**Background**

Flight experience centres want visitors to fly with a virtual reality headset and to feel the aircraft move. They need a single-seat, electrically driven flight simulator motion platform with stick, pedals and throttle. It will stand in rented rooms where the floor may not be drilled.

**Goals**

- Carry a 100 kg rider.
- Move in all six directions. From a suitable height, each taken alone: heave 600 mm in all, pitch 25 degrees, roll 20 degrees with the nose level, yaw 15 degrees, surge and sway 150 mm, each way.
- Heave at 0.5 m/s and accelerate in heave at 0.5 g.
- Run eight hours a day, with simple servicing.
- Stop on command of rider or operator, and on loss of mains, without dropping the rider, who can then be lowered.

**Constraints**

- Parked, it fits 2.5 by 2.3 m of floor. The ceiling is at 3.0 m, and a tall rider must stay under it at full height.
- Mass without rider at most 280 kg.
- Supply 230 V, one phase, 32 A; it may draw 6.9 kW.
- It bears a 1,000 N step in the footwell and 1,000 N leaned on the throttle.
- Gaps that could crush a finger, hand or foot follow ISO 13854.
- The customer's computer connects by USB.
- Indoor use, dry, 10 to 30 C.
- 20 platforms a year, at a works cost of at most 28,000 euros each.
- The maker is a small machine builder with general machining, sheet metal, welding and assembly. Foundries, moulders, extruders, printing bureaus, finishers and the usual component dealers are within reach.

**Design reasoning**

**Six directions under a 3 m ceiling**

All six directions are asked for, so I need six driven axes. One way is to stack them: slides for surge and sway, a lift, then rings for yaw, pitch and roll. Each stage carries those above it, and I would build six different drives, 20 of each a year. Six equal legs between floor and cradle share the load, and I build 120 of one drive. The cost aim settles it: legs.

The ceiling settles where the rider sits. A seat on a plate above the upper joints is the simple layout. My upper joints lie 1,005 mm up when parked. If I hang the deck between the legs instead, its top is at 508 mm and the cushion at 845. A tall rider's head is then near 1.8 m, and 2.5 m after 680 mm of heave. A deck on top of the joints adds over half a metre and reaches the ceiling. So the rider hangs in a tube cradle. The price is that legs and cradle now share the same space.

The lower joints lie 1,147 mm from the centre and the upper ones 795 mm, in pairs. Each leg leans 43 degrees when parked. Its length runs from 1,198 to 1,758 mm over a 560 mm stroke, and with 823 mm of horizontal reach the height changes by sqrt(1,758² - 823²) - sqrt(1,198² - 823²) = 683 mm, 680 of it from the parked pose. Heave of 600 alone would need about 490 mm of stroke; the rest is for pitch.

**What one leg must push**

I estimate 215 kg on the legs with a rider. At 0.5 g upward each leg pushes 215 x 14.7 / 6 / cos 43 = 0.72 kN. Spinning up rotor and screw costs another 0.34 kN, so about 1.1 kN.

A 2.4 Nm, 3,000 rpm motor straight on a 20 x 10 ball screw gives 2π x 2.4 x 0.9 / 0.01 = 1.36 kN rated, 2.83 kN at its 5 Nm peak, and 500 mm/s. A 5 mm lead would heave at under 0.3 m/s near the top. A 20 mm lead halves the peak to 1.4 kN, below the 2.1 kN that I estimate as the worst static leg force. So the lead is 10. The 5 Nm brake under the motor then holds 5 x 2π / 0.01 / 0.9 = 3.5 kN without power.

A motor beside the screw would shorten the leg, but adds a belt, and a broken belt parts motor from screw. I put a frameless motor in line, inside a turned housing 128 mm across. Two angular contact bearings take the thrust. The screw's free end needs support: with the leg in, some 650 mm of it stands beyond the nut and would whirl at about 1,700 rpm, well under 3,000. A small bearing in an acetal disc steadies it inside the rod. As a strut the screw is safe: with a 17 mm core over 660 mm it buckles near 20 kN.

Rod and barrel are round drawn tubes, 70 and 90 mm, so nothing in them stops the nut from turning. The joints must. Ball-type rod ends would neither hold that torque nor swing the 52 degrees I need at the rod, so each end has a universal joint: two milled 7075 forks, a steel block and four 15 mm trunnions in PTFE-lined bushes. Peak thrust presses them with 2,830 / (2 x 15 x 9) = 10 MPa. The feet tilt their fork seats 30 degrees toward the leg.

**Tubes, plates and the root of an arm**

For the frames I weigh welding against bolting. Welded 6061-T6 loses about half its yield beside the seam, and a star over 2 m wide would need straightening before its joints lie true. I saw drawn tubes, 60 x 3 for the floor and 70 x 3 for the cradle, and clamp them between milled plates with saddles. A plug in the tube's end keeps the M6 bolts from crushing it. The frames come from bar, plate and tube, with jigs as the only tooling; patterns or dies would be spread over a few hundred parts a year at most. Steel of the same sections would add some 150 kg and break the mass limit.

The worst corner is an arm's root, 422 mm inboard of the two joints it carries. I estimate 560 Nm in a hard manoeuvre; both legs at rated thrust make 760 Nm when parked and 960 Nm at full height, where they stand steeper. If two bolts 36 mm apart took that alone, each would carry 27 kN and bear on two 3 mm walls with over 700 MPa. So a solid knee is bonded 80 mm into both tubes there. The tube then sees about 960,000 / 9,280 = 103 MPa through its bolt holes, against a yield of some 240. Fatigue at the holes' edges is still to be worked out.

The decks are 8 mm plate, thick enough to take threads. The footwell reaches far ahead of its supports, so two 10 x 40 mm keels and a cross rib stiffen it. Two frames carry the throttle to the deck; 1,000 N on it pulls their inner bolts with about 0.2 kN each.

**Keeping legs off feet and fingers**

The strokes alone would let the cradle touch a leg. Wider legs would cure that and overrun the floor space. I limit the poses instead: the controller sends only poses that keep 25 mm for fingers, 50 for toes, 100 for hands and 120 for feet. A second processor works the same out from the encoders and can open the stop chain.

As the floor may not be drilled, a stop must not lift the feet. All legs ramp down together in 0.3 s, at 0.25 g at most in heave, and torque and brake supply go 0.4 s after the command. A 24 V battery supply keeps logic and brakes alive for this when the mains fail, and for lowering afterwards.

**Power and cables**

Six legs at rated thrust and full speed take about 105 A at 48 V, or 5 kW. Two 3.2 kW supplies feed them, inside 6.9 kW from the mains. All mains wiring stays in one six-sided box on the hub, at equal distance from the legs. Braking energy goes into two resistors in a duct beneath. Motor cables run in conduits that lie loose on the floor and lift as a leg leans away; the thin signal cables are tied to the tubes. One slack loom climbs to the cockpit.

**Assembly and service**

The floor star is bolted up on a flat floor, then takes the box. The cradle is built in a jig, the legs are hung in it, and a hoist lowers all of it into the six foot forks. A leg comes off by four trunnions, one plug and the two ties on its signal cable. The housing draws off with its motor plug parting by itself. Grease goes in through a port in the barrel with all legs 40 mm out.

**Check against the brief**

- Rider 100 kg: met for short holds; peak thrust and brake exceed the 2.1 kN I estimate as the worst static leg force. But that is 1.5 times the rated thrust and heats the motor 2.4 times as much. How long it may hold such a pose is to be worked out, and the controller must leave the pose in time.
- Heave: met, 680 mm. Pitch: met, 25 degrees on the spot and 30 with a small surge. Roll: met, 20 degrees taken alone with the nose level, at 340 mm of heave. For this the pedals sit 196 mm each side of the middle. At 212 mm a leg would pass the heels 6 mm too close, and roll would end near 19 degrees. At 196 its axis passes 231 mm from the heel's, and 68 for the heel cup, 37.5 for the rod and 120 for the foot make 225.5. The pedal's edge has 8 mm to spare and the deck's nose 6. The price is a stance 32 mm narrower. The pedal set is bought: if its pedals stand more than 2 x 196 = 392 mm apart, I have to cut new plates for its beam. With the cradle also shifted some 100 mm back and aside it reaches 24 with the nose level, and 30 only with the nose well down.
- Yaw: met, 20 degrees a little above mid height. Surge and sway: met, 200 mm; at mid height that asks legs of 1.36 to 1.59 m. These limits cannot be reached together.
- Heave speed: met, 0.57 m/s at the top, more below.
- 0.5 g: met, though the most loaded leg may need 1.4 kN, just over its rating and well under its peak.
- Floor space: met, 2.23 by 2.05 m. Ceiling: met, about 2.5 m.
- Undrilled floor: not shown. The star stands free on six rubber pads; sliding and tipping in the worst surge, sway and stop are to be worked out, and the controller's accelerations capped to suit.
- Mass: met by estimate, 210 kg; to be weighed.
- Supply: met; 5 kW for the legs and 0.35 kW for the 24 V side stay within 6.9 kW, or 30 A at 230 V, if the supplies reach 78 % efficiency. USB: met, by two sockets on the box.
- Footwell step: to be tested; I expect the nose to sag about 4 mm. Throttle load: to be tested.
- ISO 13854 gaps: to be tested with the firmware, on which they depend.
- Stopping and lowering: to be tested, also with the battery supply cut in full heave. The rider's button beside the throttle takes fingers, not a palm, and a tightly strapped rider may miss it. So a palm button stands close beside the cushion, on the free right side, on a post folded from 6 mm sheet. Its head is open all round, 358 mm above the deck, and the pose limit keeps the legs off the hand on it. Its place is to be tried out with short and tall riders strapped in; until then the operator must stay at the operator's button.
- Ramp when the battery supply itself fails: missed, as the brakes then drop at once. Before release a capacitor buffer behind it must start the ramp and carry logic, relay and brakes through those 0.4 s, which takes 24 x 6.9 x 0.4 = 66 J. Its charging, the signal that starts the ramp and its room in the box are to be worked out.
- Daily duty and indoor temperature: to be tested, once I have worked out the lives of screw, bearings and bushes.
- Cost: not costed; the parts list has to be priced against the 28,000 euros before release. One leg made six times, stock tube, catalogue drives and no moulds serve it.

The model doesn't show the one change due before release: it lacks the capacitor buffer.

design.py (build123d, millimetres) builds the pieces and their assembly, and ends with product, the parts list, where each made piece names the folder of its shop programs. Its other words: bodies: what moves as one, the first standing still; joins: how the copies of a body hold; joints: a tree, each at 0 in the pose drawn; loops: pins that close a linkage; couples: gears, screws, belts and cables; cables: drawn only; order: each copy with the way it comes from, and how far; show: about six seconds of the product at work; carries: the load of its use; yearly: how many are made in a year; spec: the ratings, loads, sizes and flows of such a product; drives: what moves each axis; tools: tool points with their payload. Part 1 of 5:

FILE: design.py
"""Single-seat flight simulator on six electric legs. The rider looks toward -y and hangs in a tube cradle between the legs."""
import math
from collections import defaultdict
from typing import NamedTuple

from build123d import *


# ---- Fits and fasteners
LEAD = 0.5  # lead-in chamfer of spigots and bores
EDGE_BREAK = 0.4  # of the cut edges of large plates
SLIP, WIDE_SLIP = 0.04, 0.1  # play of a turned spigot in its bore, and of one over 80 across
NIP = 0.04  # how far a press fit or a clamped ring is tight
TUBE_PLAY = 0.25  # play of a plug in a drawn tube
PITCH = {3: 0.5, 4: 0.7, 5: 0.8, 6: 1, 8: 1.25, 12: 1.75}
CORE = {3: 2.5, 4: 3.3, 5: 4.2, 6: 5, 8: 6.8, 12: 10.2}
CLEAR = {3: 3.4, 4: 4.5, 5: 5.5, 6: 6.6, 8: 9, 12: 13.5}
SINK = 2.24  # ISO 10642 head over its thread size
PILOT_D, PILOT_H, PILOT_DEPTH = 30, 5, 5.5  # the spigot of yokes, caps and butted tubes


# ---- Tube frames: a tube with a plug in each end lies in the saddles of two plates, and two bolts go through all
class System(NamedTuple):
    d: float  # tube
    end: float  # from a node's corner to the plug's face
    bolt_x: float  # bolts, each side of the tube's axis
    inner: float  # a plate's faces, from the plane of the tubes
    outer: float
    width: float
    reach: float  # a plate's end, from the corner
    bevel: float
    plug_bore: float


FLOOR = System(60, 24, 16, 20, 40, 64, 62, 5, 20)
CRADLE = System(70, 28, 18, 24, 45, 80, 66, 4, 24)
TUBE_WALL = 3
PLUG_RIM, PLUG_LENGTH, BOLT_Z = 4, 34, 20
SPOT_D, SPOT_DEPTH = 8, 9.5  # spot faces that start the cross holes of plugs and spigots square, measured from the crown
KNEE_SPIGOT, KNEE_PLAY, KNEE_BORE, KNEE_BORE_L, KNEE_EYE_D = 80, 0.2, 44, 50, 20  # a solid knee takes the 560 Nm at an arm's root
BUTT_LENGTH, BUTT_PIN_D, BUTT_PIN_L, BUTT_PIN_R = 50, 8, 16, 24
SADDLE_PLAY, SADDLE_END_R, PLATE_NOOK_R, PLATE_CORNER_R = 0.05, 6, 8, 6

# ---- Floor star
FLOOR_Z, PAIR_X, HUB_Y, ELBOW_Y, SPLAY, SPLAY_LENGTH = 42, 75, 330, 1030, 30, 144
TIE_WIDTH, TIE_OVER, TIE_BOLT = 22, 21, 13
FOOT_L, FOOT_W, FOOT_SOLE, FOOT_HEEL_Z, FOOT_BACK_R = 108, 80, 2, 22, 105
FOOT_TILT, FOOT_SEAT_X, FOOT_SEAT_Z, FOOT_SEAT_HALF, FOOT_CONE_R, FOOT_CONE = 30, 18, 84, 39, 40.5, 27
FOOT_SOCKET, FOOT_BOLT_X, SPLAY_WALL = 6, 15, 14
PAD_L, PAD_W, PAD_R, PAD_T, FOOT_RIM, FOOT_ROOF_Z = 96, 68, 10, 4, 8, 34  # the foot is hollow over its pad
CABLE_TIE_W, CABLE_TIE_T, CABLE_TIE_YS = 5, 1.2, (520, 885)  # they hold the signal cables to the floor tubes; the conduits lie free on the floor

# ---- Universal joints
YOKE_D, YOKE_H, YOKE_FLANGE, YOKE_GAP, YOKE_VENT = 74, 55, 11, 50, 19
EAR_R, EAR_ROOT, EAR_FILLET, EAR_TAPER, FORK_FILLET = 15, 19, 7, 3, 4
YOKE_BOLTS = [(x, y) for x in (-12, 12) for y in (-22, 22)]
PIN_D, LINER_D, LINER_L, LINER_RIM_D, LINER_RIM, END_PLAY = 15, 17, 9, 23, 1, 0.05  # ISO 3547 flanged bush in an H7 seat
PIN_CAP_D, PIN_CAP_H, PIN_CAP_X, PIN_KEY, PIN_KEY_DEPTH = 22, 2.5, 34, 6, 5
PIN_SEAT, PIN_THREAD, PIN_THREAD_L, PIN_RELIEF_D, PIN_RELIEF = 6, 8, 12, 6.2, 2
BLOCK_W, BLOCK_H, BLOCK_CORNER, BLOCK_EYE = YOKE_GAP - 2 * (LINER_RIM + END_PLAY), 26, 11, 12
SWING, TWIST = 46, 40  # free on both pins at once; beyond it one pin turns further as the other turns less
ROD_SWING = 52  # of the rod's pin, free while the head's pin turns up to 41: all that the pose limit asks of the two

# ---- Leg; heights run along the leg from the centre of its lower joint. The legs are drawn parked, all but fully in.
STROKE, SCREW_D, SCREW_LEAD = 560, 20, 10  # 30 degrees of roll or pitch each way, and no dead point at any mix of strokes
HOUSING_D, HOUSING_FOOT_D, HOUSING_Z, SPLIT_Z, CAP_TOP = 128, 93, 48, 140, 188
TAPER_BOLT_R, TAPER_BOLT_Z, TAPER_SLOT_D = 53, 94, 9.5
DOWEL_D, DOWEL_L, DOWEL_SUNK, DOWEL_R = 6, 60, 15, 52  # they lead the housing before the rotor enters the stator
LEDGE_Z, BRAKE_ROOM_D, BRAKE_D, BRAKE_H, BRAKE_BOLT_R, BRAKE_HUB_D = 77, 85, 83.5, 17, 38, 25
BRAKE_PILOT, BRAKE_LEAD_IN = 3, 2  # a short seat centres the brake on the shaft by its rim
WIRING_D, WIRING_Z, WELL_D, WELL_R, SIGNAL_Z, SIGNAL_GLAND_H = 66, 70, 16, 32, 66, 13  # room for two plugs and their spare lead under the brake
ENCODER_Z, ENCODER_H, ENCODER_EAR_W, ENCODER_EAR_T, ENCODER_BOLT_R, ENCODER_BORE, ENCODER_GAP = 61, 15, 9, 3, 19.5, 14, 1.5
MAGNET_D, MAGNET_H, MAGNET_Z, MAGNET_SUNK, HOLDER_D, HOLDER_PIN_D, HOLDER_PIN_L = 6, 3, 71, 2.5, 9, 6, 8  # 8 of aluminium part the magnet from the steel shaft
SMALL_PLUG_W, SMALL_PLUG_H, SMALL_PLUG_L, SMALL_PLUG_IN = 10, 6, 7, 4
STATOR_D, STATOR_BORE, STATOR_Z, STATOR_H, ROTOR_D, ROTOR_H = 90, 52, 95, 40, 51, 32
STATOR_SLEEVE_BORE, STATOR_PIN_D, STATOR_RING_T, STATOR_RING_BORE, STATOR_EAR_W, STATOR_EAR_R, STATOR_RING_PLAY = 80, 3, 4, 74, 16, 50.5, 0.4
MOTOR_PLUG_X, MOTOR_PLUG_W, MOTOR_PLUG_L, MOTOR_PLUG_H, MOTOR_PLUG_IN, MOTOR_PLUG_EAR, MOTOR_PLUG_BOLT, MOTOR_PLUG_GAP = 33, 12, 22, 12, 7, 2.5, 15, 0.5  # the rotor passes inside it
HUB_D, HUB_RIM_D, HUB_Z, HUB_TOP, HUB_SET_Z = 30, 36, 99, 146, 134.5
SHAFT_D, SHAFT_Z, SHAFT_FLAT, KEY, KEY_L, KEY_Z, KEYWAY_R = 12, 82, 5, 4, 32, 112, 7.8  # DIN 6885 key
LIP_D, LIP_H, CAP_ROOM_D, CAP_ROOF_Z, CAP_HOLE_D, CAP_BOLT_R = 94, 3, 86, 172, 29, 27
GLAND_D, GLAND_Z, GLAND_R, GLAND_SEAT_D = 20, 158, 52, 28
GUARD_D, GUARD_BORE, GUARD_Z, GUARD_RIM_D, GUARD_RIM = 42, 39, 139, 80, 4  # keeps the leads off the rotor's hub and carries the sockets
JOURNAL_D, BEARING_D, BEARING_W, LOCKNUT_D, LOCKNUT_H = 15, 35, 22, 25, 8  # two 7202 B bearings, M15 x 1 locknut
SHIM_BORE, SHIM_T = 25, 0.5  # DIN 988, picked for each pair so that the cap nips the outer rings by NIP
SLEEVE_Z, BARREL_Z, BARREL_TOP, BARREL_D, BARREL_WALL = 184, 255, 1012, 90, 6
SLEEVE_TOP, SLEEVE_FLOOR, SLEEVE_ROOM_D, SLEEVE_MOUTH_D, SLEEVE_MOUTH, BARREL_SCREW_Z = 285, 216, 62, 66, 3, 270
LOWER_BUFFER, UPPER_BUFFER, BUFFER_D, OVERRUN = 20, 25, 76.5, 1  # each gives 60 % of its height and takes a leg's 25 J at full speed
END_ZONE = 20  # a limit switch trips so far before each buffer; the drive then brakes any leg that runs on at over 250 mm/s, within 12
SWITCH_L, SWITCH_W, SWITCH_SLOT_W, SWITCH_SLOT_R, SWITCH_HOLE_D, SWITCH_HOLE_R = 20, 2.9, 6, 41.5, 8, 40.8
NUT_D, NUT_L, NUT_FLANGE_D, NUT_FLANGE_T, NUT_FLATS, NUT_BOLT_R = 36, 45, 58, 10, 44, 23.5  # DIN 69051 nut
CARRIER_L, CARRIER_SPIGOT, CARRIER_WEB, CARRIER_ROOM_D, CARRIER_WAIST_D, VENT_R = 76, 40, 44, 54, 66, 24.3
RING_W, RING_BORE, RING_LAND, BAND_W, BAND_BORE, BAND_LAND = 15, 74.75, 5, 6, 70, 3  # guide rings and magnet band
NUT_TURN = 22.5  # from the M6 grease port in the rim of a DIN 69051 flange to its middle screw hole
GREASE_STROKE, PORT_D, PORT_GRIP, PORT_TURN = 40, 8, 0.4, 23  # with all legs so far out, a right leg shows its grease nipple in one port, a left leg in the other
TIP_Z, TIP_BEARING_D, TIP_BEARING_W, TIP_RACE_D, TIP_LIP, TIP_LIP_BORE = 1005, 28, 8, 17.1, 3, 24  # bearing 6001
CIRCLIP_D, CIRCLIP_T, CIRCLIP_GAP, CIRCLIP_GROOVE, CIRCLIP_LAND = 29.4, 1.2, 6, 1.3, 2.7  # DIN 472 for a bore of 28
O_RING_BORE, O_RING_CORD, O_RING_SEAT, O_RING_GROOVE = 58, 3, 58.8, 3.6
ROD_D, ROD_L, ROD_RIM_D, ROD_RIM_H, ROD_FLATS, ROD_NOTCH_D = 70, 753, 75, 8, 72, 5
ROD_SPIGOT, ROD_PIN_Z, ROD_PLUG_BORE, ROD_PLUG_ROOF = 30, 18, 36, 10
COLLAR_D, COLLAR_H, COLLAR_BORE, BUSH_RIM_D, BUSH_RIM_H, WIPER_D, WIPER_H = 94, 11, 72, 90, 3, 77, 5
WIPER_SQUEEZE, WIPER_LIP = 0.7, 0.4
BARREL_BORE, ROD_BORE = BARREL_D - 2 * BARREL_WALL, ROD_D - 2 * TUBE_WALL
BEARING_TOP = SLEEVE_Z + BEARING_W
CARRIER_LOW = SLEEVE_TOP + LOWER_BUFFER + OVERRUN
BUSH_Z = CARRIER_LOW + STROKE + OVERRUN + CARRIER_L + UPPER_BUFFER
BAND_Z = RING_LAND + RING_W + BAND_LAND
SWITCH_ZS = [z + BAND_Z + BAND_W / 2 for z in (CARRIER_LOW - OVERRUN + END_ZONE, CARRIER_LOW + STROKE + OVERRUN - END_ZONE)]

# ---- Cradle
CRADLE_Z, ROOT_R, ARM_LEAN, HEAD_Z, JOINT_R = 455, 370, 26, 1072, 792
RING_HALF, STUB_LENGTH, RING_TURN, HUB_PLATE_R, HUB_SCREW_R, RING_SCREW = 380, 150, 60, 74, 62, 18
WEB_W, WEB_H, WEB_T, WEB_BEVEL, WEB_BOLT_X, WEB_BOLT_Z = 54, 80, 8, 1, 16, 32
HEAD_D, HEAD_L, HEAD_SEAT, HEAD_CHEEK, HEAD_HOLE_Y, HEAD_HOLE_Z = 108, 92, 39, 50, 6, 26
PUCK_D, PUCK_H, PUCK_BOLT_R = 76, 36, 28
CLAMP_DROP, CLAMP_W, CLAMP_OUT, CLAMP_IN, CLAMP_BOLT_X, CLAMP_BOLT_Y = 167, 66, 33, 73, 17, 60
BOSS_D, BOSS_Y, BOSS_H, BOSS_RECESS_D, BOSS_RECESS = 72, 40, 36, 20, 12
EYE_W, EYE_T, EYE_BORE, EYE_SCREW_X, EYE_RECESS_D, EYE_RECESS = 78, 16, 32, 26, 54, 1
REST_L, REST_W, REST_FOOT, REST_SCREW = 70, 24, 27, 28
DECK_T, DECK_GAP, DECK_CORNER_R, NOSE_Y, NOSE_X = 8, 38, 8, -715, 162
RIB_T, RIB_H, RIB_PLAY, RIB_LEAD_DROP = 10, 40, 0.2, 18  # two keels and a cross rib, halved into each other under the front deck
RIB_SLOT_W = RIB_T + 0.6  # takes plate at the top of its rolling tolerance
KEEL_X, KEEL_LEAD_Y, KEEL_DEPTHS = 85, -185, {-105: 20, -200: RIB_H, -400: RIB_H, -672: 14}
CROSS_RIB_Y, CROSS_RIB_DEPTHS, CROSS_RIB_LEAD_X = -285, {120: RIB_H, 208: 20}, 140
KEEL_SCREW_YS, CROSS_RIB_SCREW_X = (-120, -262, -437, -640), 198
DECK_Z = CRADLE_Z + CRADLE.outer
DECK_TOP = DECK_Z + DECK_T
KNUCKLE_R = ROOT_R + (HEAD_Z - CRADLE_Z) * math.tan(math.radians(ARM_LEAN))
ARM_TURN = 90 - ARM_LEAN

# ---- Cockpit
SHEET_T = 6  # brackets; their inner bend radius is 1.5 thicknesses
SHEET_R = 1.5 * SHEET_T
BRACKET_X, BRACKET_Y, BRACKET_L, BRACKET_H, BRACKET_FLANGE, BRACKET_BOLT = 215, 260, 280, 197, 50, 32
BRACKET_FOOT_Y, BRACKET_TOP_Y, BRACKET_SIDE_ZS, WASHER_T = 120, 85, (132, 152), 1.6
ANCHOR_T, ANCHOR_REACH, ANCHOR_W, LAP_ANCHOR_Z, BACK_ANCHOR_X, BACK_ANCHOR_Y = 3, 44, 64, 145, 84, 386  # the harness's end plates
RAIL_H, CUSHION_Z, BACK_Y, BACK_Z, BACK_LEAN, SLOT_H, STRAP_X = 35, 845, 400, 800, 17, 650, 62
STICK_Y, STICK_W, STICK_L, STICK_Z, STICK_H, STICK_CHEEK_H, GUSSET = -205, 82, 100, 700, 98, 262, 40
STICK_CHEEK_Y = 30  # the punch needs room between the cheeks
RUDDER_Y, PEDAL_X, PEDAL_Y, PEDAL_Z, PEDAL_LEAN, BEAM_Z = -670, 196, -510, 684, 42, 608  # the pedals sit close enough for 20 degrees of level roll
SKIN_T, SKIN_R, STAND_X, STAND_OUT, STAND_SHELF_Z, STAND_TOP = 3, 4.5, 338, 548, 686, 876  # the throttle's stand: two frames under two folded skins
SKIN_FRONT, SKIN_BACK, SKIN_FOOT_Y, SHELF_FRONT, SHELF_BACK, SHELF_X, SKIRT_Z = -118, 182, -100, -100, 220, 388, 690
FRAME_T, FRAME_SPAN, FRAME_FOOT, FRAME_POST, FRAME_KNEE, FRAME_BOLT_XS = 10, 200, 96, 40, 58, (356, 422)
THROTTLE_X, THROTTLE_Y, THROTTLE_W, THROTTLE_L, THROTTLE_H, THROTTLE_FLANGE, THROTTLE_SOLE = 468, 60, 152, 280, 55, 16, 5
PANEL_X, PANEL_Y, PANEL_Z, LEVER_Z, LEVER_D = 304, -112, 858, 876, 30
LEVER_X, LEVER_Y, LEVER_FOOT_W, LEVER_FOOT_L, LEVER_SOLE = 332, 335, 100, 110, 6
STOP_X, STOP_Y, STOP_W, STOP_H = 368, -84, 50, 52  # open from above, just outboard of the lever's head
PALM_X, PALM_Y, PALM_H, PALM_W, PALM_FLANGE, PALM_MID, PALM_EYE_D = -303, 170, 272, 80, 72, 42, 26  # the post of the rider's palm button, beside the cushion
SHAKER_X, SHAKER_Y, SHAKER_BOLT = 105, 215, 46  # under the decks

# ---- Control box
BOX_SIDE, BOX_END, BOX_T, BOX_H, LID_T, STRAP_T, WALL_OVER = 194, 288, 3, 113, 3, 4, 1
ENTRY_T, ENTRY_Z, ENTRY_D, ENTRY_FLANGE, ENTRY_FLANGE_T, ENTRY_BOLT, ENTRY_BACK, ENTRY_PLUG_H = 188, 148, 26, 36, 3, 14, 14, 30
GRILLE_Z, GRILLE_W, GRILLE_H, GRILLE_T, GRILLE_BOLT = 140, 92, 62, 2, 25
RATING_W, RATING_H, RATING_Z = 130, 42, 98
FAN_Z, FAN_W, FAN_T, FAN_BOLT, VENT_W, VENT_PITCH = 126, 92, 25, 41.25, 7, 10.5  # on the two rear end walls
PILLAR_X, PILLAR_Y, FRONT_PILLAR_Y, STRAP_W, STRAP_BOLT_X = 24, 252, 275, 70, 22
SOCKET_X, HUB_SOCKET_X, SOCKET_Z, SOCKET_D, LOOM_X, LOOM_Z, LOOM_D = 60, 100, 166, 16, 138, 160, 25  # on the rear wall
BOARD_L, BOARD_W, BOARD_T, BOARD_Y, BOARD_LIFT, BOARD_INSET = 120, 96, 1.6, -207, 65, 5
DRIVE_T, DRIVE_N, SUPPLY_Y, SUPPLY_RISE, BACKUP_Y, BACKUP_RISE, LUG, LUG_T = 76, 153, 82, 40, -212, 12, 12, 2
DUCT_X, DUCT_FRONT, DUCT_BACK, DUCT_H, DUCT_SLOT, DUCT_MOUTH, RESISTOR_X, RESISTOR_Y, RESISTOR_RISE = 77, -235, 170, 50, 8, 70, 38, 57, 10
INLET_Z, INLET_D, INLET_BACK, INLET_W, INLET_FLANGE, INLET_BOLT = 157, 31, 35, 39, 3, 15
BREAKER_X, BREAKER_Z, BREAKER_POLE, BREAKER_H, BREAKER_BACK, BREAKER_BOLT, BREAKER_NECK_D = -179, 104, 19, 51, 47, 21, 15
BOX_Z = FLOOR_Z + FLOOR.inner + STRAP_T
BOX_FLOOR, LID_Z = BOX_Z + BOX_T, BOX_Z + BOX_H
UNITS = {"Servo drive": (104, 28, 75), "Power supply": (326, 107, 41), "Control supply": (130, 43, 86), "Backup supply": (110, 76, 45), "Mains filter": (100, 45, 55),
         "Contactor": (46, 45, 60), "Safety relay": (100, 23, 80), "Fuse block": (150, 45, 30), "Brake chopper": (46, 45, 38), "Brake resistor": (170, 62, 32),
         "Terminal box": (110, 70, 40), "USB hub": (130, 60, 24), "Amplifier": (110, 70, 26)}

X, Y, Z = Vector(1, 0, 0), Vector(0, 1, 0), Vector(0, 0, 1)
ON, UNDER = (Align.CENTER, Align.CENTER, Align.MIN), (Align.CENTER, Align.CENTER, Align.MAX)
THIRDS, SIDES = (0, 120, 240), (1, -1)


# ======== Geometry that the pieces share
def polar(r, angle, z=0):
    return Vector(r * math.cos(math.radians(angle)), r * math.sin(math.radians(angle)), z)


def spun(v, angle):
    return Vector(v).rotate(Axis.Z, angle)


def frame(origin, z, x=None):
    return Plane(Vector(origin), x_dir=x, z_dir=z).location


def point(at, *xyz):
    return (at * Pos(*xyz)).position


def heading(at, v):
    return point(at, *v) - at.position


class Bore(NamedTuple):
    """A hole from its mouth along a direction. kind: drill, flat (square floor), tap or ream. sink: a countersink's diameter. fine: a fine thread's pitch."""
    at: Vector
    along: Vector
    d: float
    depth: float
    kind: str = "drill"
    through: bool = True
    sink: float = 0
    fine: float = 0

    @property
    def pitch(self):
        return self.fine or PITCH[self.d]

    @property
    def core(self):
        return self.d - self.fine if self.fine else CORE[self.d]


def tapped(at, along, d, depth, through=False, fine=0):
    return Bore(Vector(at), along, d, depth, "tap", through, fine=fine)


def clearance(at, along, d, depth, sunk=False):
    return Bore(Vector(at), along, CLEAR[d], depth, sink=round(SINK * d, 2) * sunk)


def core_depth(hole):
    return hole.depth + 2 * hole.pitch


def ream_pilot(hole):
    """The drill that goes before a reamer."""
    return round(hole.d * 4 - (1 if hole.d < 13 else 2)) / 4


def drill(holes):
    """Cuts holes into the part that is being built, those of one kind together."""
    kinds = defaultdict(list)
    for h in holes:
        kinds[h[2:]].append(h)
    for h, *others in kinds.values():
        with Locations(*[Plane(k.at, z_dir=k.along) for k in (h, *others)]):
            Cylinder(h.d / 2, h.depth, align=ON, mode=Mode.SUBTRACT)
            Cylinder(max(h.d, h.sink) / 2, 1.5, align=UNDER, mode=Mode.SUBTRACT)
            if h.kind == "tap" and not h.through:
                Cylinder(h.core / 2, core_depth(h), align=ON, mode=Mode.SUBTRACT)
            if h.kind == "ream" and not h.through:
                Cylinder(ream_pilot(h) / 2, h.depth + 1, align=ON, mode=Mode.SUBTRACT)
            if h.sink:
                Cone(h.sink / 2, h.d / 2, (h.sink - h.d) / 2, align=ON, mode=Mode.SUBTRACT)


def broken(*corners):
    """A closed profile of (diameter, z) corners as (r, z); a third number chamfers that corner."""
    spots, out = [Vector(c[0] / 2, c[1]) for c in corners], []
    for k, c in enumerate(corners):
        near = (spots[k - 1], spots[(k + 1) % len(spots)])
        out += [spots[k] + (n - spots[k]).normalized() * c[2] for n in near] if len(c) > 2 else [spots[k]]
    return [(p.X, p.Y) for p in out]


def outline(corners, plane=Plane.XY):
    """A face through (x, y) corners; a third number rounds that corner."""
    with BuildSketch() as sketch:
        with BuildLine():
            Polyline(*[c[:2] for c in corners], close=True)
        make_face()
        for c in corners:
            if len(c) > 2:
                fillet(sketch.vertices().sort_by_distance((*c[:2], 0))[0], c[2])
    face = sketch.face()
    return plane * (face if face.normal_at().Z > 0 else -face)


def both_sides(half):
    """The corners of an outline that is symmetric about y, from those of its right half."""
    return half + [(-c[0], *c[1:]) for c in half[::-1] if c[0]]


def turned(profile, holes=()):
    with BuildPart() as part:
        revolve(outline(profile, Plane.XZ), Axis.Z)
        drill(holes)
    return part.part


def ring(outside, bore, z0, z1):
    return broken((bore, z0), (outside, z0), (outside, z1), (bore, z1))


def plate(face, thickness, holes=()):
    with BuildPart() as part:
        extrude(face, thickness, dir=Z)
        drill(holes)
    return part.part


def yoke_seat(at):
    """The four M8 holes under a yoke whose face lies at that frame."""
    return [tapped(point(at, x, y, 0), heading(at, -Z), 8, 16) for x, y in YOKE_BOLTS]


def pilot(at, along):
    return Bore(Vector(at), along, PILOT_D, PILOT_DEPTH, "flat", False, PILOT_D + 2 * LEAD)


def spigot(z):
    """Profile corners of the spigot under a face at z."""
    return [(PILOT_D - SLIP, z - PILOT_H, LEAD), (PILOT_D - SLIP, z)]


# ======== Tubes, plugs and node plates
def cut_length(system, span, butted=False):
    """A tube's length between two corners that lie span apart."""
    return span - (system.outer if butted else system.end) - system.end - 2 * PLUG_RIM


def cross_holes(system, z, d=None, turn=0):
    r = (d or system.d) / 2
    return [clearance(spun((x, r, z), turn), spun(-Y, turn), 6, 2 * r) for x in (-system.bolt_x, system.bolt_x)]


def spotted(holes):
    """Holes that enter a round off its middle: first their spot faces, then the holes from there on."""
    return [*[Bore(h.at, h.along, SPOT_D, SPOT_DEPTH, "flat", False) for h in holes], *[h._replace(at=h.at + h.along * SPOT_DEPTH, depth=h.depth - SPOT_DEPTH) for h in holes]]


def pin_hole(d, z):
    return Bore(Vector(0, -d / 2, z), Y, 6.2, TUBE_WALL + 1)


def pin_thread(d, z, depth=11, through=False):
    return tapped((0, -d / 2, z), Y, 6, depth, through)


HUB_SPAN = (Vector(PAIR_X, -HUB_Y) - spun((-PAIR_X, -HUB_Y), 120)).length
CORNER_SPAN = (Vector(RING_HALF, ROOT_R) - spun((-RING_HALF, ROOT_R), -120)).length
ARM_SPAN = (HEAD_Z - CRADLE_Z) / math.cos(math.radians(ARM_LEAN))
HEAD_NECK = JOINT_R - HEAD_L / 2 - KNUCKLE_R - CRADLE.end


def through_tube(system, span, twist=0):
    """twist: how far the plates at its first end are turned against those at the other."""
    length = cut_length(system, span)
    return system.d, TUBE_WALL, length, cross_holes(system, BOLT_Z, turn=twist) + cross_holes(system, length - BOLT_Z)


def arm_tube():
    d, wall, length, holes = through_tube(CRADLE, ARM_SPAN)
    clamp = length + CRADLE.end + PLUG_RIM - CLAMP_DROP
    return d, wall, length, holes + [clearance((0, d / 2, clamp + k * CLAMP_BOLT_X), -Y, 6, d) for k in (1, -1, -3)]


RING_LENGTH, STUB_TUBE = cut_length(CRADLE, RING_HALF, True), STUB_LENGTH - CRADLE.outer - PLUG_RIM - EYE_T
BARREL_L = BARREL_TOP - BARREL_Z
COLLAR_SCREWS = [polar((BARREL_D - BARREL_WALL) / 2, a) for a in range(0, 360, 60)]
BARREL_SCREW_WAYS, BARREL_SCREW_R = [polar(1, a) for a in (0, 60, 120, 180)], BARREL_D / 2 - 0.4
ROD_SCREW_WAYS, ROD_SCREW_R = [polar(1, a - 90) for a in THIRDS], ROD_D / 2 - 0.3
PORTS = [frame(polar(BARREL_D / 2, 90 + s * PORT_TURN, CARRIER_LOW + GREASE_STROKE - NUT_FLANGE_T / 2), polar(1, 90 + s * PORT_TURN)) for s in SIDES]
TUBES = {  # diameter, wall, length, holes
    "Floor tube": through_tube(FLOOR, ELBOW_Y - HUB_Y),
    "Hub tube": through_tube(FLOOR, HUB_SPAN),
    "Spoke tube": through_tube(CRADLE, ROOT_R, 90),
    "Corner tube": through_tube(CRADLE, CORNER_SPAN),
    "Arm tube": arm_tube(),
    "Ring tube": (CRADLE.d, TUBE_WALL, RING_LENGTH, [pin_hole(CRADLE.d, BOLT_Z), *cross_holes(CRADLE, RING_LENGTH - BOLT_Z)]),
    "Stub tube": (CRADLE.d, TUBE_WALL, STUB_TUBE, [pin_hole(CRADLE.d, z) for z in (BOLT_Z, STUB_TUBE - BOLT_Z)]),
    "Neck tube": (CRADLE.d, TUBE_WALL, HEAD_NECK, cross_holes(CRADLE, PLUG_RIM + BOLT_Z, turn=90)),
    "Rod": (ROD_D, TUBE_WALL, ROD_L, [  # ground outside; too long for the lathe: pinned and screwed across, not threaded
        pin_hole(ROD_D, ROD_PIN_Z), *[clearance(w * ROD_SCREW_R + Z * (ROD_L - ROD_PIN_Z), -w, 4, TUBE_WALL + 0.5, True) for w in ROD_SCREW_WAYS]]),
    "Barrel": (BARREL_D, BARREL_WALL, BARREL_L, [  # honed inside; too long for the lathe: screwed across, not threaded
        *[clearance(w * BARREL_SCREW_R + Z * (BARREL_SCREW_Z - BARREL_Z), -w, 5, BARREL_WALL + 0.5, True) for w in BARREL_SCREW_WAYS],
        *[Bore(port.position - Z * BARREL_Z, heading(port, -Z), PORT_D, BARREL_WALL + 1) for port in PORTS],
        *[tapped(p + Z * BARREL_L, -Z, 3, 11) for p in COLLAR_SCREWS]]),
}


def make_tube(name):
    d, wall, length, holes = TUBES[name]
    with BuildPart() as part:
        with BuildSketch():
            Circle(d / 2)
            Circle(d / 2 - wall, mode=Mode.SUBTRACT)
        extrude(amount=length)
        drill(holes)
    return part.part


SWITCH_SLOT_TOP, SWITCH_XS = SWITCH_ZS[1] + SWITCH_L / 2, [s * SWITCH_SLOT_W / 4 for s in SIDES]


def switch_slot(z0, z1):
    """The slot for the limit switches and their leads, between the centres of its round ends."""
    with BuildSketch(Plane.XZ.offset(-SWITCH_SLOT_R)) as sketch:
        with Locations((0, (z0 + z1) / 2)):
            SlotCenterToCenter(z1 - z0, SWITCH_SLOT_W, rotation=90)
    return sketch.sketch.face()


def make_barrel():
    with BuildPart() as part:
        add(make_tube("Barrel"))
        extrude(switch_slot(0, SWITCH_SLOT_TOP - BARREL_Z), BARREL_WALL, dir=Y, mode=Mode.SUBTRACT)
    return part.part


def plug_d(system):
    return system.d - 2 * TUBE_WALL - TUBE_PLAY


def plug_profile(s):
    return broken((s.plug_bore, -PLUG_RIM, LEAD), (s.d - 0.2, -PLUG_RIM, LEAD), (s.d - 0.2, 0), (plug_d(s), 0), (plug_d(s), PLUG_LENGTH, 1), (s.plug_bore, PLUG_LENGTH))


def plug_holes(system):
    return spotted(cross_holes(system, BOLT_Z, plug_d(system)))


def make_floor_plug():
    return turned(plug_profile(FLOOR), plug_holes(FLOOR))


def make_cradle_plug():
    return turned(plug_profile(CRADLE), plug_holes(CRADLE))


def butt_pin_hole(at, along):
    return Bore(at, along, BUTT_PIN_D, BUTT_PIN_L / 2 + 0.5, "flat", False)


BUTT_PLUG = broken((0, -PLUG_RIM - PILOT_H), *spigot(-PLUG_RIM), (CRADLE.d, -PLUG_RIM, LEAD), (CRADLE.d, 0), (plug_d(CRADLE), 0), (plug_d(CRADLE), BUTT_LENGTH, 1), (0, BUTT_LENGTH))
BUTT_PLUG_HOLES = [tapped((0, 0, -PLUG_RIM - PILOT_H), Z, 12, 28), pin_thread(plug_d(CRADLE), BOLT_Z),
                   *[butt_pin_hole(polar(BUTT_PIN_R, 90 + s * ARM_TURN / 2, -PLUG_RIM), Z) for s in SIDES]]  # one for each side of an arm


def make_butt_plug():
    return turned(BUTT_PLUG, BUTT_PLUG_HOLES)


SPLAY_L = SPLAY_LENGTH - FOOT_W / 2 + FOOT_SOCKET - FLOOR.end - PLUG_RIM
SPLAY_BORE = FLOOR.d - 2 * TUBE_WALL
SPLAY_TUBE = broken((0, SPLAY_L - SPLAY_WALL), (SPLAY_BORE, SPLAY_L - SPLAY_WALL), (SPLAY_BORE, 0, LEAD), (FLOOR.d - SLIP, 0), (FLOOR.d - SLIP, SPLAY_L, 1), (0, SPLAY_L))
SPLAY_HOLES = cross_holes(FLOOR, BOLT_Z) + [clearance((s * FOOT_BOLT_X, 0, SPLAY_L), -Z, 8, SPLAY_WALL) for s in SIDES]


def make_splay_tube():
    return turned(SPLAY_TUBE, SPLAY_HOLES)


class Node(NamedTuple):
    """A plate over tubes that leave its origin at these angles. through: the tube runs past instead of ending."""
    system: System
    corners: list
    angles: tuple
    bolts: list
    through: bool = False


def tube_bolts(system, angles):
    return [spun((system.end + PLUG_RIM + BOLT_Z, s * system.bolt_x), a) for a in angles for s in SIDES]


def elbow(system, turn):
    """The plate where a tube turns by that angle; x halves the inside of the bend."""
    a, half = 90 - turn / 2, system.width / 2
    nook, back = half / math.sin(math.radians(a)), half * math.tan(math.radians(turn / 4))
    arm = [spun(p, a) for p in ((system.reach, -half), (system.reach, half), (back, half))]
    side = [(p.X, p.Y, r) for p, r in zip(arm, (PLATE_CORNER_R, PLATE_CORNER_R, 2 * PLATE_CORNER_R))]
    return Node(system, [(nook, 0, PLATE_NOOK_R), *side, *[(x, -y, r) for x, y, r in side[::-1]]], (a, -a), tube_bolts(system, (a, -a)))


ELBOW, ARM_NODE, RING_NODE = elbow(FLOOR, SPLAY), elbow(CRADLE, ARM_TURN), elbow(CRADLE, RING_TURN)
ELBOW.bolts.extend(X * s * TIE_BOLT for s in SIDES)
SPOKES = (90, 210, 330)
HUB_NODE = Node(CRADLE, [(*tuple(polar(HUB_PLATE_R / math.cos(math.pi / 6), a))[:2], 12) for a in range(0, 360, 60)], SPOKES, tube_bolts(CRADLE, SPOKES))
CLAMP_NODE = Node(CRADLE, [(x, y, PLATE_CORNER_R) for x, y in both_sides([(CLAMP_W / 2, -CLAMP_OUT), (CLAMP_W / 2, CLAMP_IN)])], (0,),
                  [Vector(s * CLAMP_BOLT_X, y) for s in SIDES for y in (0, CLAMP_BOLT_Y)], True)
PUCK_BOLTS = [polar(PUCK_BOLT_R, a) for a in range(45, 360, 90)]
HUB_SCREWS, RING_SCREWS = [polar(HUB_SCREW_R, a + 60) for a in SPOKES], [X * s * RING_SCREW for s in SIDES]
WEBS = [frame(polar(HUB_PLATE_R, a + 60), polar(1, a + 60), polar(1, a + 150)) for a in SPOKES]  # between the spokes
WEB_BOLTS = [Vector(s * WEB_BOLT_X, k * WEB_BOLT_Z) for s in SIDES for k in SIDES]
WEB_THREADS = [tapped(point(web, *p), heading(web, -Z), 5, 9) for web in WEBS for p in WEB_BOLTS if p.Y > 0]
TOP, THICK = Z * CRADLE.outer, CRADLE.outer - CRADLE.inner
BUTT_SEAT = [pilot(TOP, -Z), clearance(TOP - Z * PILOT_DEPTH, -Z, 12, THICK - PILOT_DEPTH), butt_pin_hole(TOP + X * BUTT_PIN_R, -Z)]
CLAMP_MARK = [Bore(TOP + Y * BOSS_Y, -Z, 5, THICK)]
PLATES = {  # node, whether it is the cap that takes the heads, and its further holes
    "Elbow cap": (ELBOW, True, []),
    "Elbow seat": (ELBOW, False, []),
    "Arm cap": (ARM_NODE, True, BUTT_SEAT + [tapped(p + TOP, -Z, 5, THICK, True) for p in PUCK_BOLTS]),
    "Arm seat": (ARM_NODE, False, BUTT_SEAT),
    "Ring cap": (RING_NODE, True, [tapped(p + TOP, -Z, 6, THICK, True) for p in RING_SCREWS]),
    "Ring seat": (RING_NODE, False, []),
    "Hub cap": (HUB_NODE, True, [tapped(p + TOP, -Z, 6, THICK, True) for p in HUB_SCREWS] + WEB_THREADS),
    "Hub seat": (HUB_NODE._replace(angles=tuple(-a for a in SPOKES), bolts=tube_bolts(CRADLE, [-a for a in SPOKES])), False, [h._replace(at=-h.at + Z * 2 * h.at.Z, along=-h.along) for h in WEB_THREADS]),
    "Clamp cap": (CLAMP_NODE, True, CLAMP_MARK),
    "Clamp seat": (CLAMP_NODE, False, CLAMP_MARK),
}


def plate_holes(name):
    node, cap, more = PLATES[name]
    top, thick = Z * node.system.outer, node.system.outer - node.system.inner
    return [clearance(p + top, -Z, 6, thick, True) if cap else tapped(p + top, -Z, 6, thick, True) for p in node.bolts] + more


def make_plate(name):
    node = PLATES[name][0]
    s, r = node.system, node.system.d / 2 + SADDLE_PLAY
    start, end = -2 * s.reach if node.through else s.end - SADDLE_END_R, 2 * s.reach
    with BuildPart() as part:
        extrude(outline(node.corners, Plane.XY.offset(s.inner)), s.outer - s.inner)
        chamfer(part.edges().group_by(Axis.Z)[-1], s.bevel)
        for a in node.angles:
            saddle = outline([(start, 0), (end, 0), (end, r), (start, r, SADDLE_END_R)], Plane((0, 0, 0), x_dir=polar(1, a), z_dir=polar(1, a + 90)))
            revolve(saddle, Axis((0, 0, 0), polar(1, a)), mode=Mode.SUBTRACT)
        drill(plate_holes(name))
    return part.part


KNEE_SHOULDER, KNEE_HALF = CRADLE.end + PLUG_RIM, CRADLE.inner - KNEE_PLAY
KNEE_ENDS = [frame(polar(KNEE_SHOULDER, a), polar(1, a), polar(1, a + 90)) for a in ARM_NODE.angles]
KNEE_BORES = [Bore(point(end, 0, 0, KNEE_SPIGOT), heading(end, -Z), KNEE_BORE, KNEE_BORE_L, "flat", False, KNEE_BORE + 2 * LEAD) for end in KNEE_ENDS]
KNEE_HOLES = spotted([clearance(p + Z * plug_d(CRADLE) / 2, -Z, 6, plug_d(CRADLE)) for p in ARM_NODE.bolts])
KNEE_EYE = Bore(Z * KNEE_HALF, -Z, KNEE_EYE_D, 2 * KNEE_HALF)  # room for the heads of the butt plugs' screws


def knee_face(reach):
    """The knee seen from the side, with arms as wide as its tubes."""
    corners = elbow(CRADLE._replace(width=CRADLE.d, reach=reach), ARM_TURN).corners
    return outline([c[:2] if c[2] == PLATE_CORNER_R else (*c[:2], 12) for c in corners])


def make_root_knee():
    with BuildPart() as part:
        extrude(knee_face(KNEE_SHOULDER), KNEE_HALF, both=True)
        for end in KNEE_ENDS:
            revolve(end * outline(broken((0, 0), (plug_d(CRADLE), 0), (plug_d(CRADLE), KNEE_SPIGOT, 1), (0, KNEE_SPIGOT)), Plane.XZ), Axis(end.position, heading(end, Z)))
        drill([KNEE_EYE, *KNEE_BORES, *KNEE_HOLES])
    return part.part


# ======== Floor star
TIE_CORNERS = [(x, y, 2) for x, y in both_sides([(PAIR_X + TIE_OVER, -TIE_WIDTH / 2), (PAIR_X + TIE_OVER, TIE_WIDTH / 2)])]
TIE_HOLES = [clearance((s * (PAIR_X + p.X), p.Y, FLOOR.inner), -Z, 6, 2 * FLOOR.inner) for s in SIDES for p in (polar(k * TIE_BOLT, SPLAY / 2) for k in SIDES)]
HUB_TIE_HOLES = TIE_HOLES + [tapped((s * STRAP_BOLT_X, 0, FLOOR.inner), -Z, 6, 14) for s in SIDES]


def make_cross_tie():
    return plate(outline(TIE_CORNERS, Plane.XY.offset(-FLOOR.inner)), 2 * FLOOR.inner, TIE_HOLES)


def make_hub_tie():
    return plate(outline(TIE_CORNERS, Plane.XY.offset(-FLOOR.inner)), 2 * FLOOR.inner, HUB_TIE_HOLES)


FOOT_SEAT = Pos(FOOT_SEAT_X, 0, FOOT_SEAT_Z) * Rot(0, FOOT_TILT, 0) * Rot(0, 0, 90)  # x along the yoke's pin, y up the slope
PAD_CORNERS = [(x, y, PAD_R) for x, y in both_sides([(PAD_L / 2, -PAD_W / 2), (PAD_L / 2, PAD_W / 2)])]
FOOT_HOLLOW = [(x - math.copysign(FOOT_RIM, x), y - math.copysign(FOOT_RIM, y), r + 2) for x, y, r in PAD_CORNERS]
FOOT_CONE_DEPTH = 60


def foot_side():
    """The foot seen along its tube: sole, toe, tilted seat and rounded back."""
    low, high = [(p.X, p.Z) for p in (point(FOOT_SEAT, 0, s * FOOT_SEAT_HALF, 0) for s in (-1, 1))]
    heel = (-FOOT_L / 2, FOOT_HEEL_Z)
    with BuildSketch(Plane.XZ) as sketch:
        with BuildLine():
            Polyline(heel, (-FOOT_L / 2, FOOT_SOLE), (FOOT_L / 2, FOOT_SOLE), low, high)
            RadiusArc(heel, high, FOOT_BACK_R)
        make_face()
    return sketch.sketch.face()


def foot_holes(hand):
    """hand: 1 for the foot whose tube enters from +y."""
    side, way = Vector(0, hand * FOOT_W / 2, FLOOR_Z), Y * -hand
    return [Bore(side, way, FLOOR.d, FOOT_SOCKET, "flat", False, FLOOR.d + 2 * LEAD),
            *[tapped(side + way * FOOT_SOCKET + X * s * FOOT_BOLT_X, way, 8, 18) for s in SIDES],
            pilot(FOOT_SEAT.position, heading(FOOT_SEAT, -Z)), *yoke_seat(FOOT_SEAT)]


def make_left_foot():
    flare = FOOT_CONE_R + FOOT_CONE_DEPTH * math.tan(math.radians(FOOT_CONE))
    shoulder = outline([(FOOT_CONE_R, 0), (flare, -FOOT_CONE_DEPTH), (2 * flare, -FOOT_CONE_DEPTH), (2 * flare, 5), (FOOT_CONE_R, 5)], Plane.XZ)
    with BuildPart() as part:
        extrude(foot_side(), FOOT_W / 2, both=True)
        revolve(FOOT_SEAT * shoulder, Axis(FOOT_SEAT.position, heading(FOOT_SEAT, Z)), 180, mode=Mode.SUBTRACT)
        extrude(outline(PAD_CORNERS), PAD_T, mode=Mode.SUBTRACT)
        extrude(outline(FOOT_HOLLOW), FOOT_ROOF_Z, mode=Mode.SUBTRACT)
        drill(foot_holes(1))
    return part.part


def make_right_foot():
    return mirror(make_left_foot(), Plane.XZ)


def pad_face():
    return outline([(x - math.copysign(0.4, x), y - math.copysign(0.4, y), r) for x, y, r in PAD_CORNERS])


def make_foot_pad():
    return plate(pad_face(), PAD_T)


CONDUIT_D, MOTOR_CABLE_D, SIGNAL_CABLE_D = 18.5, 12, 5
TIED = [(Vector(), FLOOR.d), (polar((FLOOR.d + SIGNAL_CABLE_D) / 2 + 0.3, -19), SIGNAL_CABLE_D)]  # tube and signal cable


def tie_face(grow):
    """The inside of a tie, grown by so much: arcs round tube and cable, and the tangents between them."""
    (_, tube_d), (centre, cable_d) = TIED
    way, spread = math.degrees(math.atan2(centre.Y, centre.X)), math.degrees(math.acos((tube_d - cable_d) / 2 / centre.length))
    with BuildSketch() as sketch:
        Circle(tube_d / 2 + grow)
        with Locations(centre):
            Circle(cable_d / 2 + grow)
        add(outline([tuple(c + polar(d / 2 + grow, way + s * spread))[:2] for s in SIDES for c, d in TIED[::s]]))
    return sketch.sketch.face()


def make_cable_tie():
    with BuildPart() as part:
        extrude(tie_face(CABLE_TIE_T), CABLE_TIE_W / 2, both=True)
        with Locations((-FLOOR.d / 2 - 3, 0, 0)):  # head
            Box(6, 7, CABLE_TIE_W + 3)
        extrude(tie_face(0), CABLE_TIE_W, both=True, mode=Mode.SUBTRACT)
    return part.part


# ======== Universal joints; their origin is the centre of the cross, and a yoke's pin lies along x
FORK_Z = YOKE_FLANGE - YOKE_H
YOKE_BLANK = broken((YOKE_VENT, -YOKE_H - PILOT_H), *spigot(-YOKE_H), (YOKE_D, -YOKE_H, LEAD), (YOKE_D, 0), (YOKE_D - 2 * EAR_TAPER, EAR_R + 1), (YOKE_VENT, EAR_R + 1))
YOKE_HOLES = [clearance((x, y, FORK_Z), -Z, 8, YOKE_FLANGE) for x, y in YOKE_BOLTS]
LINER_SEAT = Bore(X * YOKE_D / 2, -X, LINER_D, YOKE_D, "ream")
CAP_ROOMS = [Bore(X * s * YOKE_D / 2, X * -s, PIN_CAP_D + 1, YOKE_D / 2 - PIN_CAP_X + 0.5, "flat", False) for s in SIDES]


def ear_face():
    """A yoke seen along its pin: round-topped ears that widen into the flange."""
    lean = math.degrees(math.atan2(EAR_ROOT - EAR_R, -FORK_Z))
    touch, wide = polar(EAR_R, lean), YOKE_D / 2 + EAR_FILLET
    with BuildSketch(Plane.YZ) as sketch:
        with BuildLine():
            flank = both_sides([(touch.X, touch.Y), (EAR_ROOT, FORK_Z), (wide, FORK_Z), (wide, -YOKE_H - PILOT_H)])
            Polyline(*flank)
            ThreePointArc(flank[-1], (0, EAR_R), flank[0])
        make_face()
        fillet([v for v in sketch.vertices() if abs(abs(v.X) - EAR_ROOT) < 0.01], EAR_FILLET)
    return sketch.sketch.face()


def make_yoke():
    fork = outline(both_sides([(YOKE_GAP / 2, FORK_Z, FORK_FILLET), (YOKE_GAP / 2, 2 * EAR_R)]), Plane.XZ)
    with BuildPart() as part:
        revolve(outline(YOKE_BLANK, Plane.XZ), Axis.Z)
        extrude(ear_face(), YOKE_D, both=True, mode=Mode.INTERSECT)
        extrude(fork, YOKE_D, both=True, mode=Mode.SUBTRACT)
        drill([LINER_SEAT, *CAP_ROOMS, *YOKE_HOLES])
    return part.part


BLOCK_CORNERS = both_sides([(BLOCK_W / 2 - BLOCK_CORNER, -BLOCK_W / 2), (BLOCK_W / 2, BLOCK_CORNER - BLOCK_W / 2), (BLOCK_W / 2, BLOCK_W / 2 - BLOCK_CORNER), (BLOCK_W / 2 - BLOCK_CORNER, BLOCK_W / 2)])
BLOCK_WAYS, BLOCK_BEVEL = (X, -X, Y, -Y), 1
BLOCK_EYE_HOLE = Bore(Z * BLOCK_H / 2, -Z, BLOCK_EYE, BLOCK_H)
PIN_SEATS = [Bore(w * BLOCK_W / 2, -w, PIN_D, PIN_SEAT, "flat", False, PIN_D + 2 * LEAD) for w in BLOCK_WAYS]
BLOCK_THREADS = [tapped(w * (BLOCK_W / 2 - PIN_SEAT), -w, PIN_THREAD, PIN_THREAD_L + 2, True) for w in BLOCK_WAYS]


def make_cross_block():
    with BuildPart() as part:
        extrude(outline(BLOCK_CORNERS), BLOCK_H / 2, both=True)
        chamfer(part.edges().group_by(Axis.Z)[0] + part.edges().group_by(Axis.Z)[-1], BLOCK_BEVEL)  # leads it between the bushes' flanges
        drill([BLOCK_EYE_HOLE, *PIN_SEATS, *BLOCK_THREADS])
    return part.part


JOURNAL_PLAY, PIN_NECK, PIN_NECK_D = 0.02, 0.9, PIN_D - 0.6
PIN_CAP_Z, PIN_TIP = PIN_CAP_X - BLOCK_W / 2, -PIN_SEAT - PIN_THREAD_L
PIN_GROOVES = [(PIN_RELIEF_D, -PIN_SEAT - PIN_RELIEF, -PIN_SEAT), (PIN_NECK_D, PIN_CAP_Z - PIN_NECK, PIN_CAP_Z)]
PIN_TOP = PIN_CAP_Z + PIN_CAP_H
PIN_KEY_HOLE = Bore(Z * PIN_TOP, -Z, PIN_KEY, PIN_KEY_DEPTH + 1, through=False)


def trunnion_profile(stock=0):
    """From the block's face outward; stock is left on the journal for grinding."""
    journal, (relief, neck) = PIN_D - JOURNAL_PLAY + 2 * stock, PIN_GROOVES
    return broken((0, PIN_TIP), (PIN_THREAD, PIN_TIP, 1), (PIN_THREAD, relief[1]), relief[:2], relief[::2], (journal, -PIN_SEAT, LEAD),
                  (journal, neck[1]), neck[:2], neck[::2], (PIN_CAP_D, PIN_CAP_Z), (PIN_CAP_D, PIN_TOP, LEAD), (0, PIN_TOP))

def make_trunnion():
    """Screws home on the floor of its seat in the block, and turns in a yoke's bush."""
    with BuildPart() as part:
        revolve(outline(trunnion_profile(), Plane.XZ), Axis.Z)
        drill([PIN_KEY_HOLE])
        with BuildSketch(Plane.XY.offset(PIN_TOP)):
            RegularPolygon(PIN_KEY / 2 + 0.05, 6, major_radius=False)
        extrude(amount=-PIN_KEY_DEPTH, mode=Mode.SUBTRACT)
    return part.part


def make_joint_bush():
    bore, outside = PIN_D + JOURNAL_PLAY, LINER_D + NIP
    return turned(broken((bore, -LINER_RIM), (LINER_RIM_D, -LINER_RIM), (LINER_RIM_D, 0), (outside, 0), (outside, LINER_L - LINER_RIM, LEAD), (bore, LINER_L - LINER_RIM, 0.3)))


# ======== Leg; its cables leave toward +y
TAPER_BOLTS = [polar(TAPER_BOLT_R, a) for a in range(45, 360, 90)]
CAP_BOLTS = [polar(CAP_BOLT_R, a) for a in range(45, 360, 90)]
BRAKE_BOLTS = [polar(BRAKE_BOLT_R, a) for a in (30, 150, 270)]
ENCODER_BOLTS = [X * s * ENCODER_BOLT_R for s in SIDES]
NUT_BOLTS = [polar(NUT_BOLT_R, NUT_TURN + a + b) for a in (90, 270) for b in (-45, 0, 45)]
DOWELS = [polar(DOWEL_R, a) for a in (15, 180)]  # they fit one way only
SIGNAL_SEAT_R = 48.5
STATOR_TOP, STATOR_EARS = STATOR_Z + STATOR_H, [polar(STATOR_EAR_R, 90 + a) for a in THIRDS]
STATOR_RING_Z, STATOR_PIN = STATOR_TOP - NIP, Y * (STATOR_D + STATOR_SLEEVE_BORE) / 4
MOTOR_HOUSING = broken(
    (PILOT_D, YOKE_H, LEAD), (YOKE_D + 1, YOKE_H), (YOKE_D + 1, HOUSING_Z, LEAD), (HOUSING_FOOT_D - 3, HOUSING_Z), (HOUSING_FOOT_D, HOUSING_Z + 2),
    (HOUSING_D - 9, 105), (HOUSING_D - 3, 117), (HOUSING_D, 127), (HOUSING_D, SPLIT_Z, 1), (LIP_D - WIDE_SLIP, SPLIT_Z), (LIP_D - WIDE_SLIP, SPLIT_Z + LIP_H, LEAD),
    (STATOR_D, SPLIT_Z + LIP_H, LEAD), (STATOR_D, STATOR_Z), (BRAKE_ROOM_D, STATOR_Z), (BRAKE_ROOM_D, LEDGE_Z + BRAKE_PILOT + BRAKE_LEAD_IN),
    (BRAKE_D, LEDGE_Z + BRAKE_PILOT), (BRAKE_D, LEDGE_Z), (WIRING_D, LEDGE_Z, LEAD), (WIRING_D, WIRING_Z), (PILOT_D, WIRING_Z, LEAD))
MOTOR_HOUSING_HOLES = [
    *[tapped((x, y, YOKE_H), Z, 8, WIRING_Z - YOKE_H, True) for x, y in YOKE_BOLTS],
    *[Bore(p + Z * HOUSING_Z, Z, TAPER_SLOT_D, TAPER_BOLT_Z - HOUSING_Z, "flat", False) for p in TAPER_BOLTS],
    *[clearance(p + Z * SPLIT_Z, -Z, 5, SPLIT_Z - TAPER_BOLT_Z + 1) for p in TAPER_BOLTS],
    *[Bore(p + Z * SPLIT_Z, -Z, DOWEL_D + 0.1, DOWEL_L - DOWEL_SUNK + 0.5, through=False, sink=DOWEL_D + 2) for p in DOWELS],
    *[tapped(p + Z * STATOR_RING_Z, -Z, 4, 10) for p in STATOR_EARS],
    *[tapped(p + Z * LEDGE_Z, -Z, 4, 11) for p in BRAKE_BOLTS],
    *[tapped(p + Z * WIRING_Z, -Z, 3, 7) for p in ENCODER_BOLTS],
    Bore(Vector(0, WELL_R, LEDGE_Z), -Z, WELL_D, LEDGE_Z - SIGNAL_Z + 5, "flat", False),
    Bore(Vector(0, SIGNAL_SEAT_R + 4, SIGNAL_Z), -Y, 15, 4, "flat", False),
    tapped((0, SIGNAL_SEAT_R, SIGNAL_Z), -Y, 8, 10, True)]


def stator_ears(width):
    with BuildSketch() as sketch:
        with PolarLocations(STATOR_EAR_R - STATOR_EAR_W / 2, len(STATOR_EARS), 90):
            SlotCenterToCenter(STATOR_EAR_W, width)
    return sketch.sketch


def make_motor_housing():
    with BuildPart() as part:
        revolve(outline(MOTOR_HOUSING, Plane.XZ), Axis.Z)
        extrude(Pos(0, 0, STATOR_RING_Z) * stator_ears(STATOR_EAR_W), SPLIT_Z + LIP_H - STATOR_RING_Z, mode=Mode.SUBTRACT)
        drill(MOTOR_HOUSING_HOLES)
    return part.part


MOTOR_PLUG_BOLTS = [Y * s * MOTOR_PLUG_BOLT for s in SIDES]
STATOR_RING_HOLES = [*[clearance(p + Z * STATOR_RING_T, -Z, 4, STATOR_RING_T, True) for p in STATOR_EARS], Bore(STATOR_PIN + Z * STATOR_RING_T, -Z, STATOR_PIN_D + 0.1, STATOR_RING_T),
                     *[tapped(p + Vector(MOTOR_PLUG_X, 0, STATOR_RING_T), -Z, 3, STATOR_RING_T, True) for p in MOTOR_PLUG_BOLTS]]


def make_stator_ring():
    """Nips the stator's sleeve on its shoulder, takes its pin, and carries its plug. With three screws out, both lift off the brake and the encoder."""
    with BuildPart() as part:
        with BuildSketch():
            Circle((STATOR_D - STATOR_RING_PLAY) / 2)
            add(stator_ears(STATOR_EAR_W - STATOR_RING_PLAY))
        extrude(amount=STATOR_RING_T)
        with BuildSketch() as window:
            Circle(STATOR_RING_BORE / 2)
            split(bisect_by=Plane.YZ.offset(MOTOR_PLUG_X - MOTOR_PLUG_W / 2), keep=Keep.BOTTOM)
            fillet(window.vertices(), 3)
        extrude(amount=STATOR_RING_T, mode=Mode.SUBTRACT)
        drill(STATOR_RING_HOLES)
    return part.part


HOUSING_CAP = broken(
    (CAP_ROOM_D, SPLIT_Z + LIP_H + 0.5, LEAD), (LIP_D, SPLIT_Z + LIP_H + 0.5), (LIP_D, SPLIT_Z, LEAD), (HOUSING_D, SPLIT_Z, 1), (HOUSING_D, 151), (HOUSING_D - 7, 155),
    (HOUSING_D - 8, 160), (106, 179), (101, 180), (99, CAP_TOP, 1), (BARREL_D, CAP_TOP, LEAD), (BARREL_D, SLEEVE_Z), (CAP_HOLE_D, SLEEVE_Z), (CAP_HOLE_D, CAP_ROOF_Z), (CAP_ROOM_D, CAP_ROOF_Z))
HOUSING_CAP_HOLES = [
    *[tapped(p + Z * SPLIT_Z, Z, 5, 16) for p in TAPER_BOLTS],
    *[clearance(p + Z * SLEEVE_Z, -Z, 6, SLEEVE_Z - CAP_ROOF_Z) for p in CAP_BOLTS],
    *[Bore(p + Z * SPLIT_Z, Z, DOWEL_D - NIP / 2, DOWEL_SUNK, "ream", False) for p in DOWELS],
    Bore(Vector(0, SWITCH_HOLE_R, SLEEVE_Z), -Z, SWITCH_HOLE_D, SLEEVE_Z - CAP_ROOF_Z + 0.5, "flat", False),
    Bore(Vector(0, HOUSING_D / 2, GLAND_Z), -Y, GLAND_SEAT_D, HOUSING_D / 2 - GLAND_R, "flat", False),
    tapped((0, GLAND_R, GLAND_Z), -Y, GLAND_D, GLAND_R - CAP_ROOM_D / 2 + 1.5, True, 1.5)]


def make_housing_cap():
    return turned(HOUSING_CAP, HOUSING_CAP_HOLES)


GUARD_SEAT = CAP_ROOF_Z - GUARD_RIM
LEAD_GUARD = broken((GUARD_BORE, GUARD_Z), (GUARD_D, GUARD_Z, LEAD), (GUARD_D, GUARD_SEAT), (GUARD_RIM_D, GUARD_SEAT), (GUARD_RIM_D, CAP_ROOF_Z), (GUARD_BORE, CAP_ROOF_Z, LEAD))
LEAD_GUARD_HOLES = [*[clearance(p + Z * CAP_ROOF_Z, -Z, 6, GUARD_RIM) for p in CAP_BOLTS], *[tapped(p + Vector(MOTOR_PLUG_X, 0, CAP_ROOF_Z), -Z, 3, GUARD_RIM, True) for p in MOTOR_PLUG_BOLTS]]


def make_lead_guard():
    return turned(LEAD_GUARD, LEAD_GUARD_HOLES)


SLEEVE_SPIGOT_D, SHIM_TOP = BARREL_BORE - SLIP, BEARING_TOP + SHIM_T
BEARING_SLEEVE = broken(
    (BEARING_D, SLEEVE_Z, LEAD), (BARREL_D - WIDE_SLIP, SLEEVE_Z, LEAD), (BARREL_D - WIDE_SLIP, BARREL_Z, LEAD), (SLEEVE_SPIGOT_D, BARREL_Z), (SLEEVE_SPIGOT_D, SLEEVE_TOP, LEAD),
    (SLEEVE_MOUTH_D, SLEEVE_TOP), (SLEEVE_MOUTH_D, SLEEVE_TOP - SLEEVE_MOUTH), (SLEEVE_ROOM_D, SLEEVE_TOP - SLEEVE_MOUTH, LEAD),
    (SLEEVE_ROOM_D, SLEEVE_FLOOR), (CAP_HOLE_D, SLEEVE_FLOOR), (CAP_HOLE_D, SHIM_TOP - NIP), (BEARING_D, SHIM_TOP - NIP))
BEARING_SLEEVE_HOLES = [
    *[tapped(p + Z * SLEEVE_Z, Z, 6, 18) for p in CAP_BOLTS],
    *[tapped(w * SLEEVE_SPIGOT_D / 2 + Z * BARREL_SCREW_Z, -w, 5, (SLEEVE_SPIGOT_D - SLEEVE_ROOM_D) / 2 + 0.5, True) for w in BARREL_SCREW_WAYS]]


def make_bearing_sleeve():
    with BuildPart() as part:
        revolve(outline(BEARING_SLEEVE, Plane.XZ), Axis.Z)
        extrude(switch_slot(SLEEVE_Z, BARREL_Z), BARREL_WALL, dir=Y, mode=Mode.SUBTRACT)
        drill(BEARING_SLEEVE_HOLES)
    return part.part


ROTOR_HUB = broken((SHAFT_D, HUB_Z), (HUB_D - SLIP, HUB_Z, LEAD), (HUB_D - SLIP, HUB_Z + ROTOR_H), (HUB_RIM_D, HUB_Z + ROTOR_H), (HUB_RIM_D, HUB_TOP, LEAD), (SHAFT_D, HUB_TOP))
ROTOR_HUB_HOLES = [tapped((HUB_RIM_D / 2, 0, HUB_SET_Z), -X, 4, (HUB_RIM_D - SHAFT_D) / 2, True)]


def make_rotor_hub():
    with BuildPart() as part:
        revolve(outline(ROTOR_HUB, Plane.XZ), Axis.Z)
        drill(ROTOR_HUB_HOLES)
        with Locations((KEYWAY_R / 2, 0, HUB_Z)):
            Box(KEYWAY_R, KEY, HUB_TOP - HUB_Z, align=ON, mode=Mode.SUBTRACT)
    return part.part


HOLDER_Z = MAGNET_Z + MAGNET_H - MAGNET_SUNK
MAGNET_HOLDER = broken((0, HOLDER_Z), (HOLDER_D, HOLDER_Z, LEAD), (HOLDER_D, SHAFT_Z), (HOLDER_PIN_D - SLIP, SHAFT_Z), (HOLDER_PIN_D - SLIP, SHAFT_Z + HOLDER_PIN_L, LEAD), (0, SHAFT_Z + HOLDER_PIN_L))
MAGNET_SEAT = Bore(Z * HOLDER_Z, Z, MAGNET_D + 0.1, MAGNET_SUNK, "flat", False)
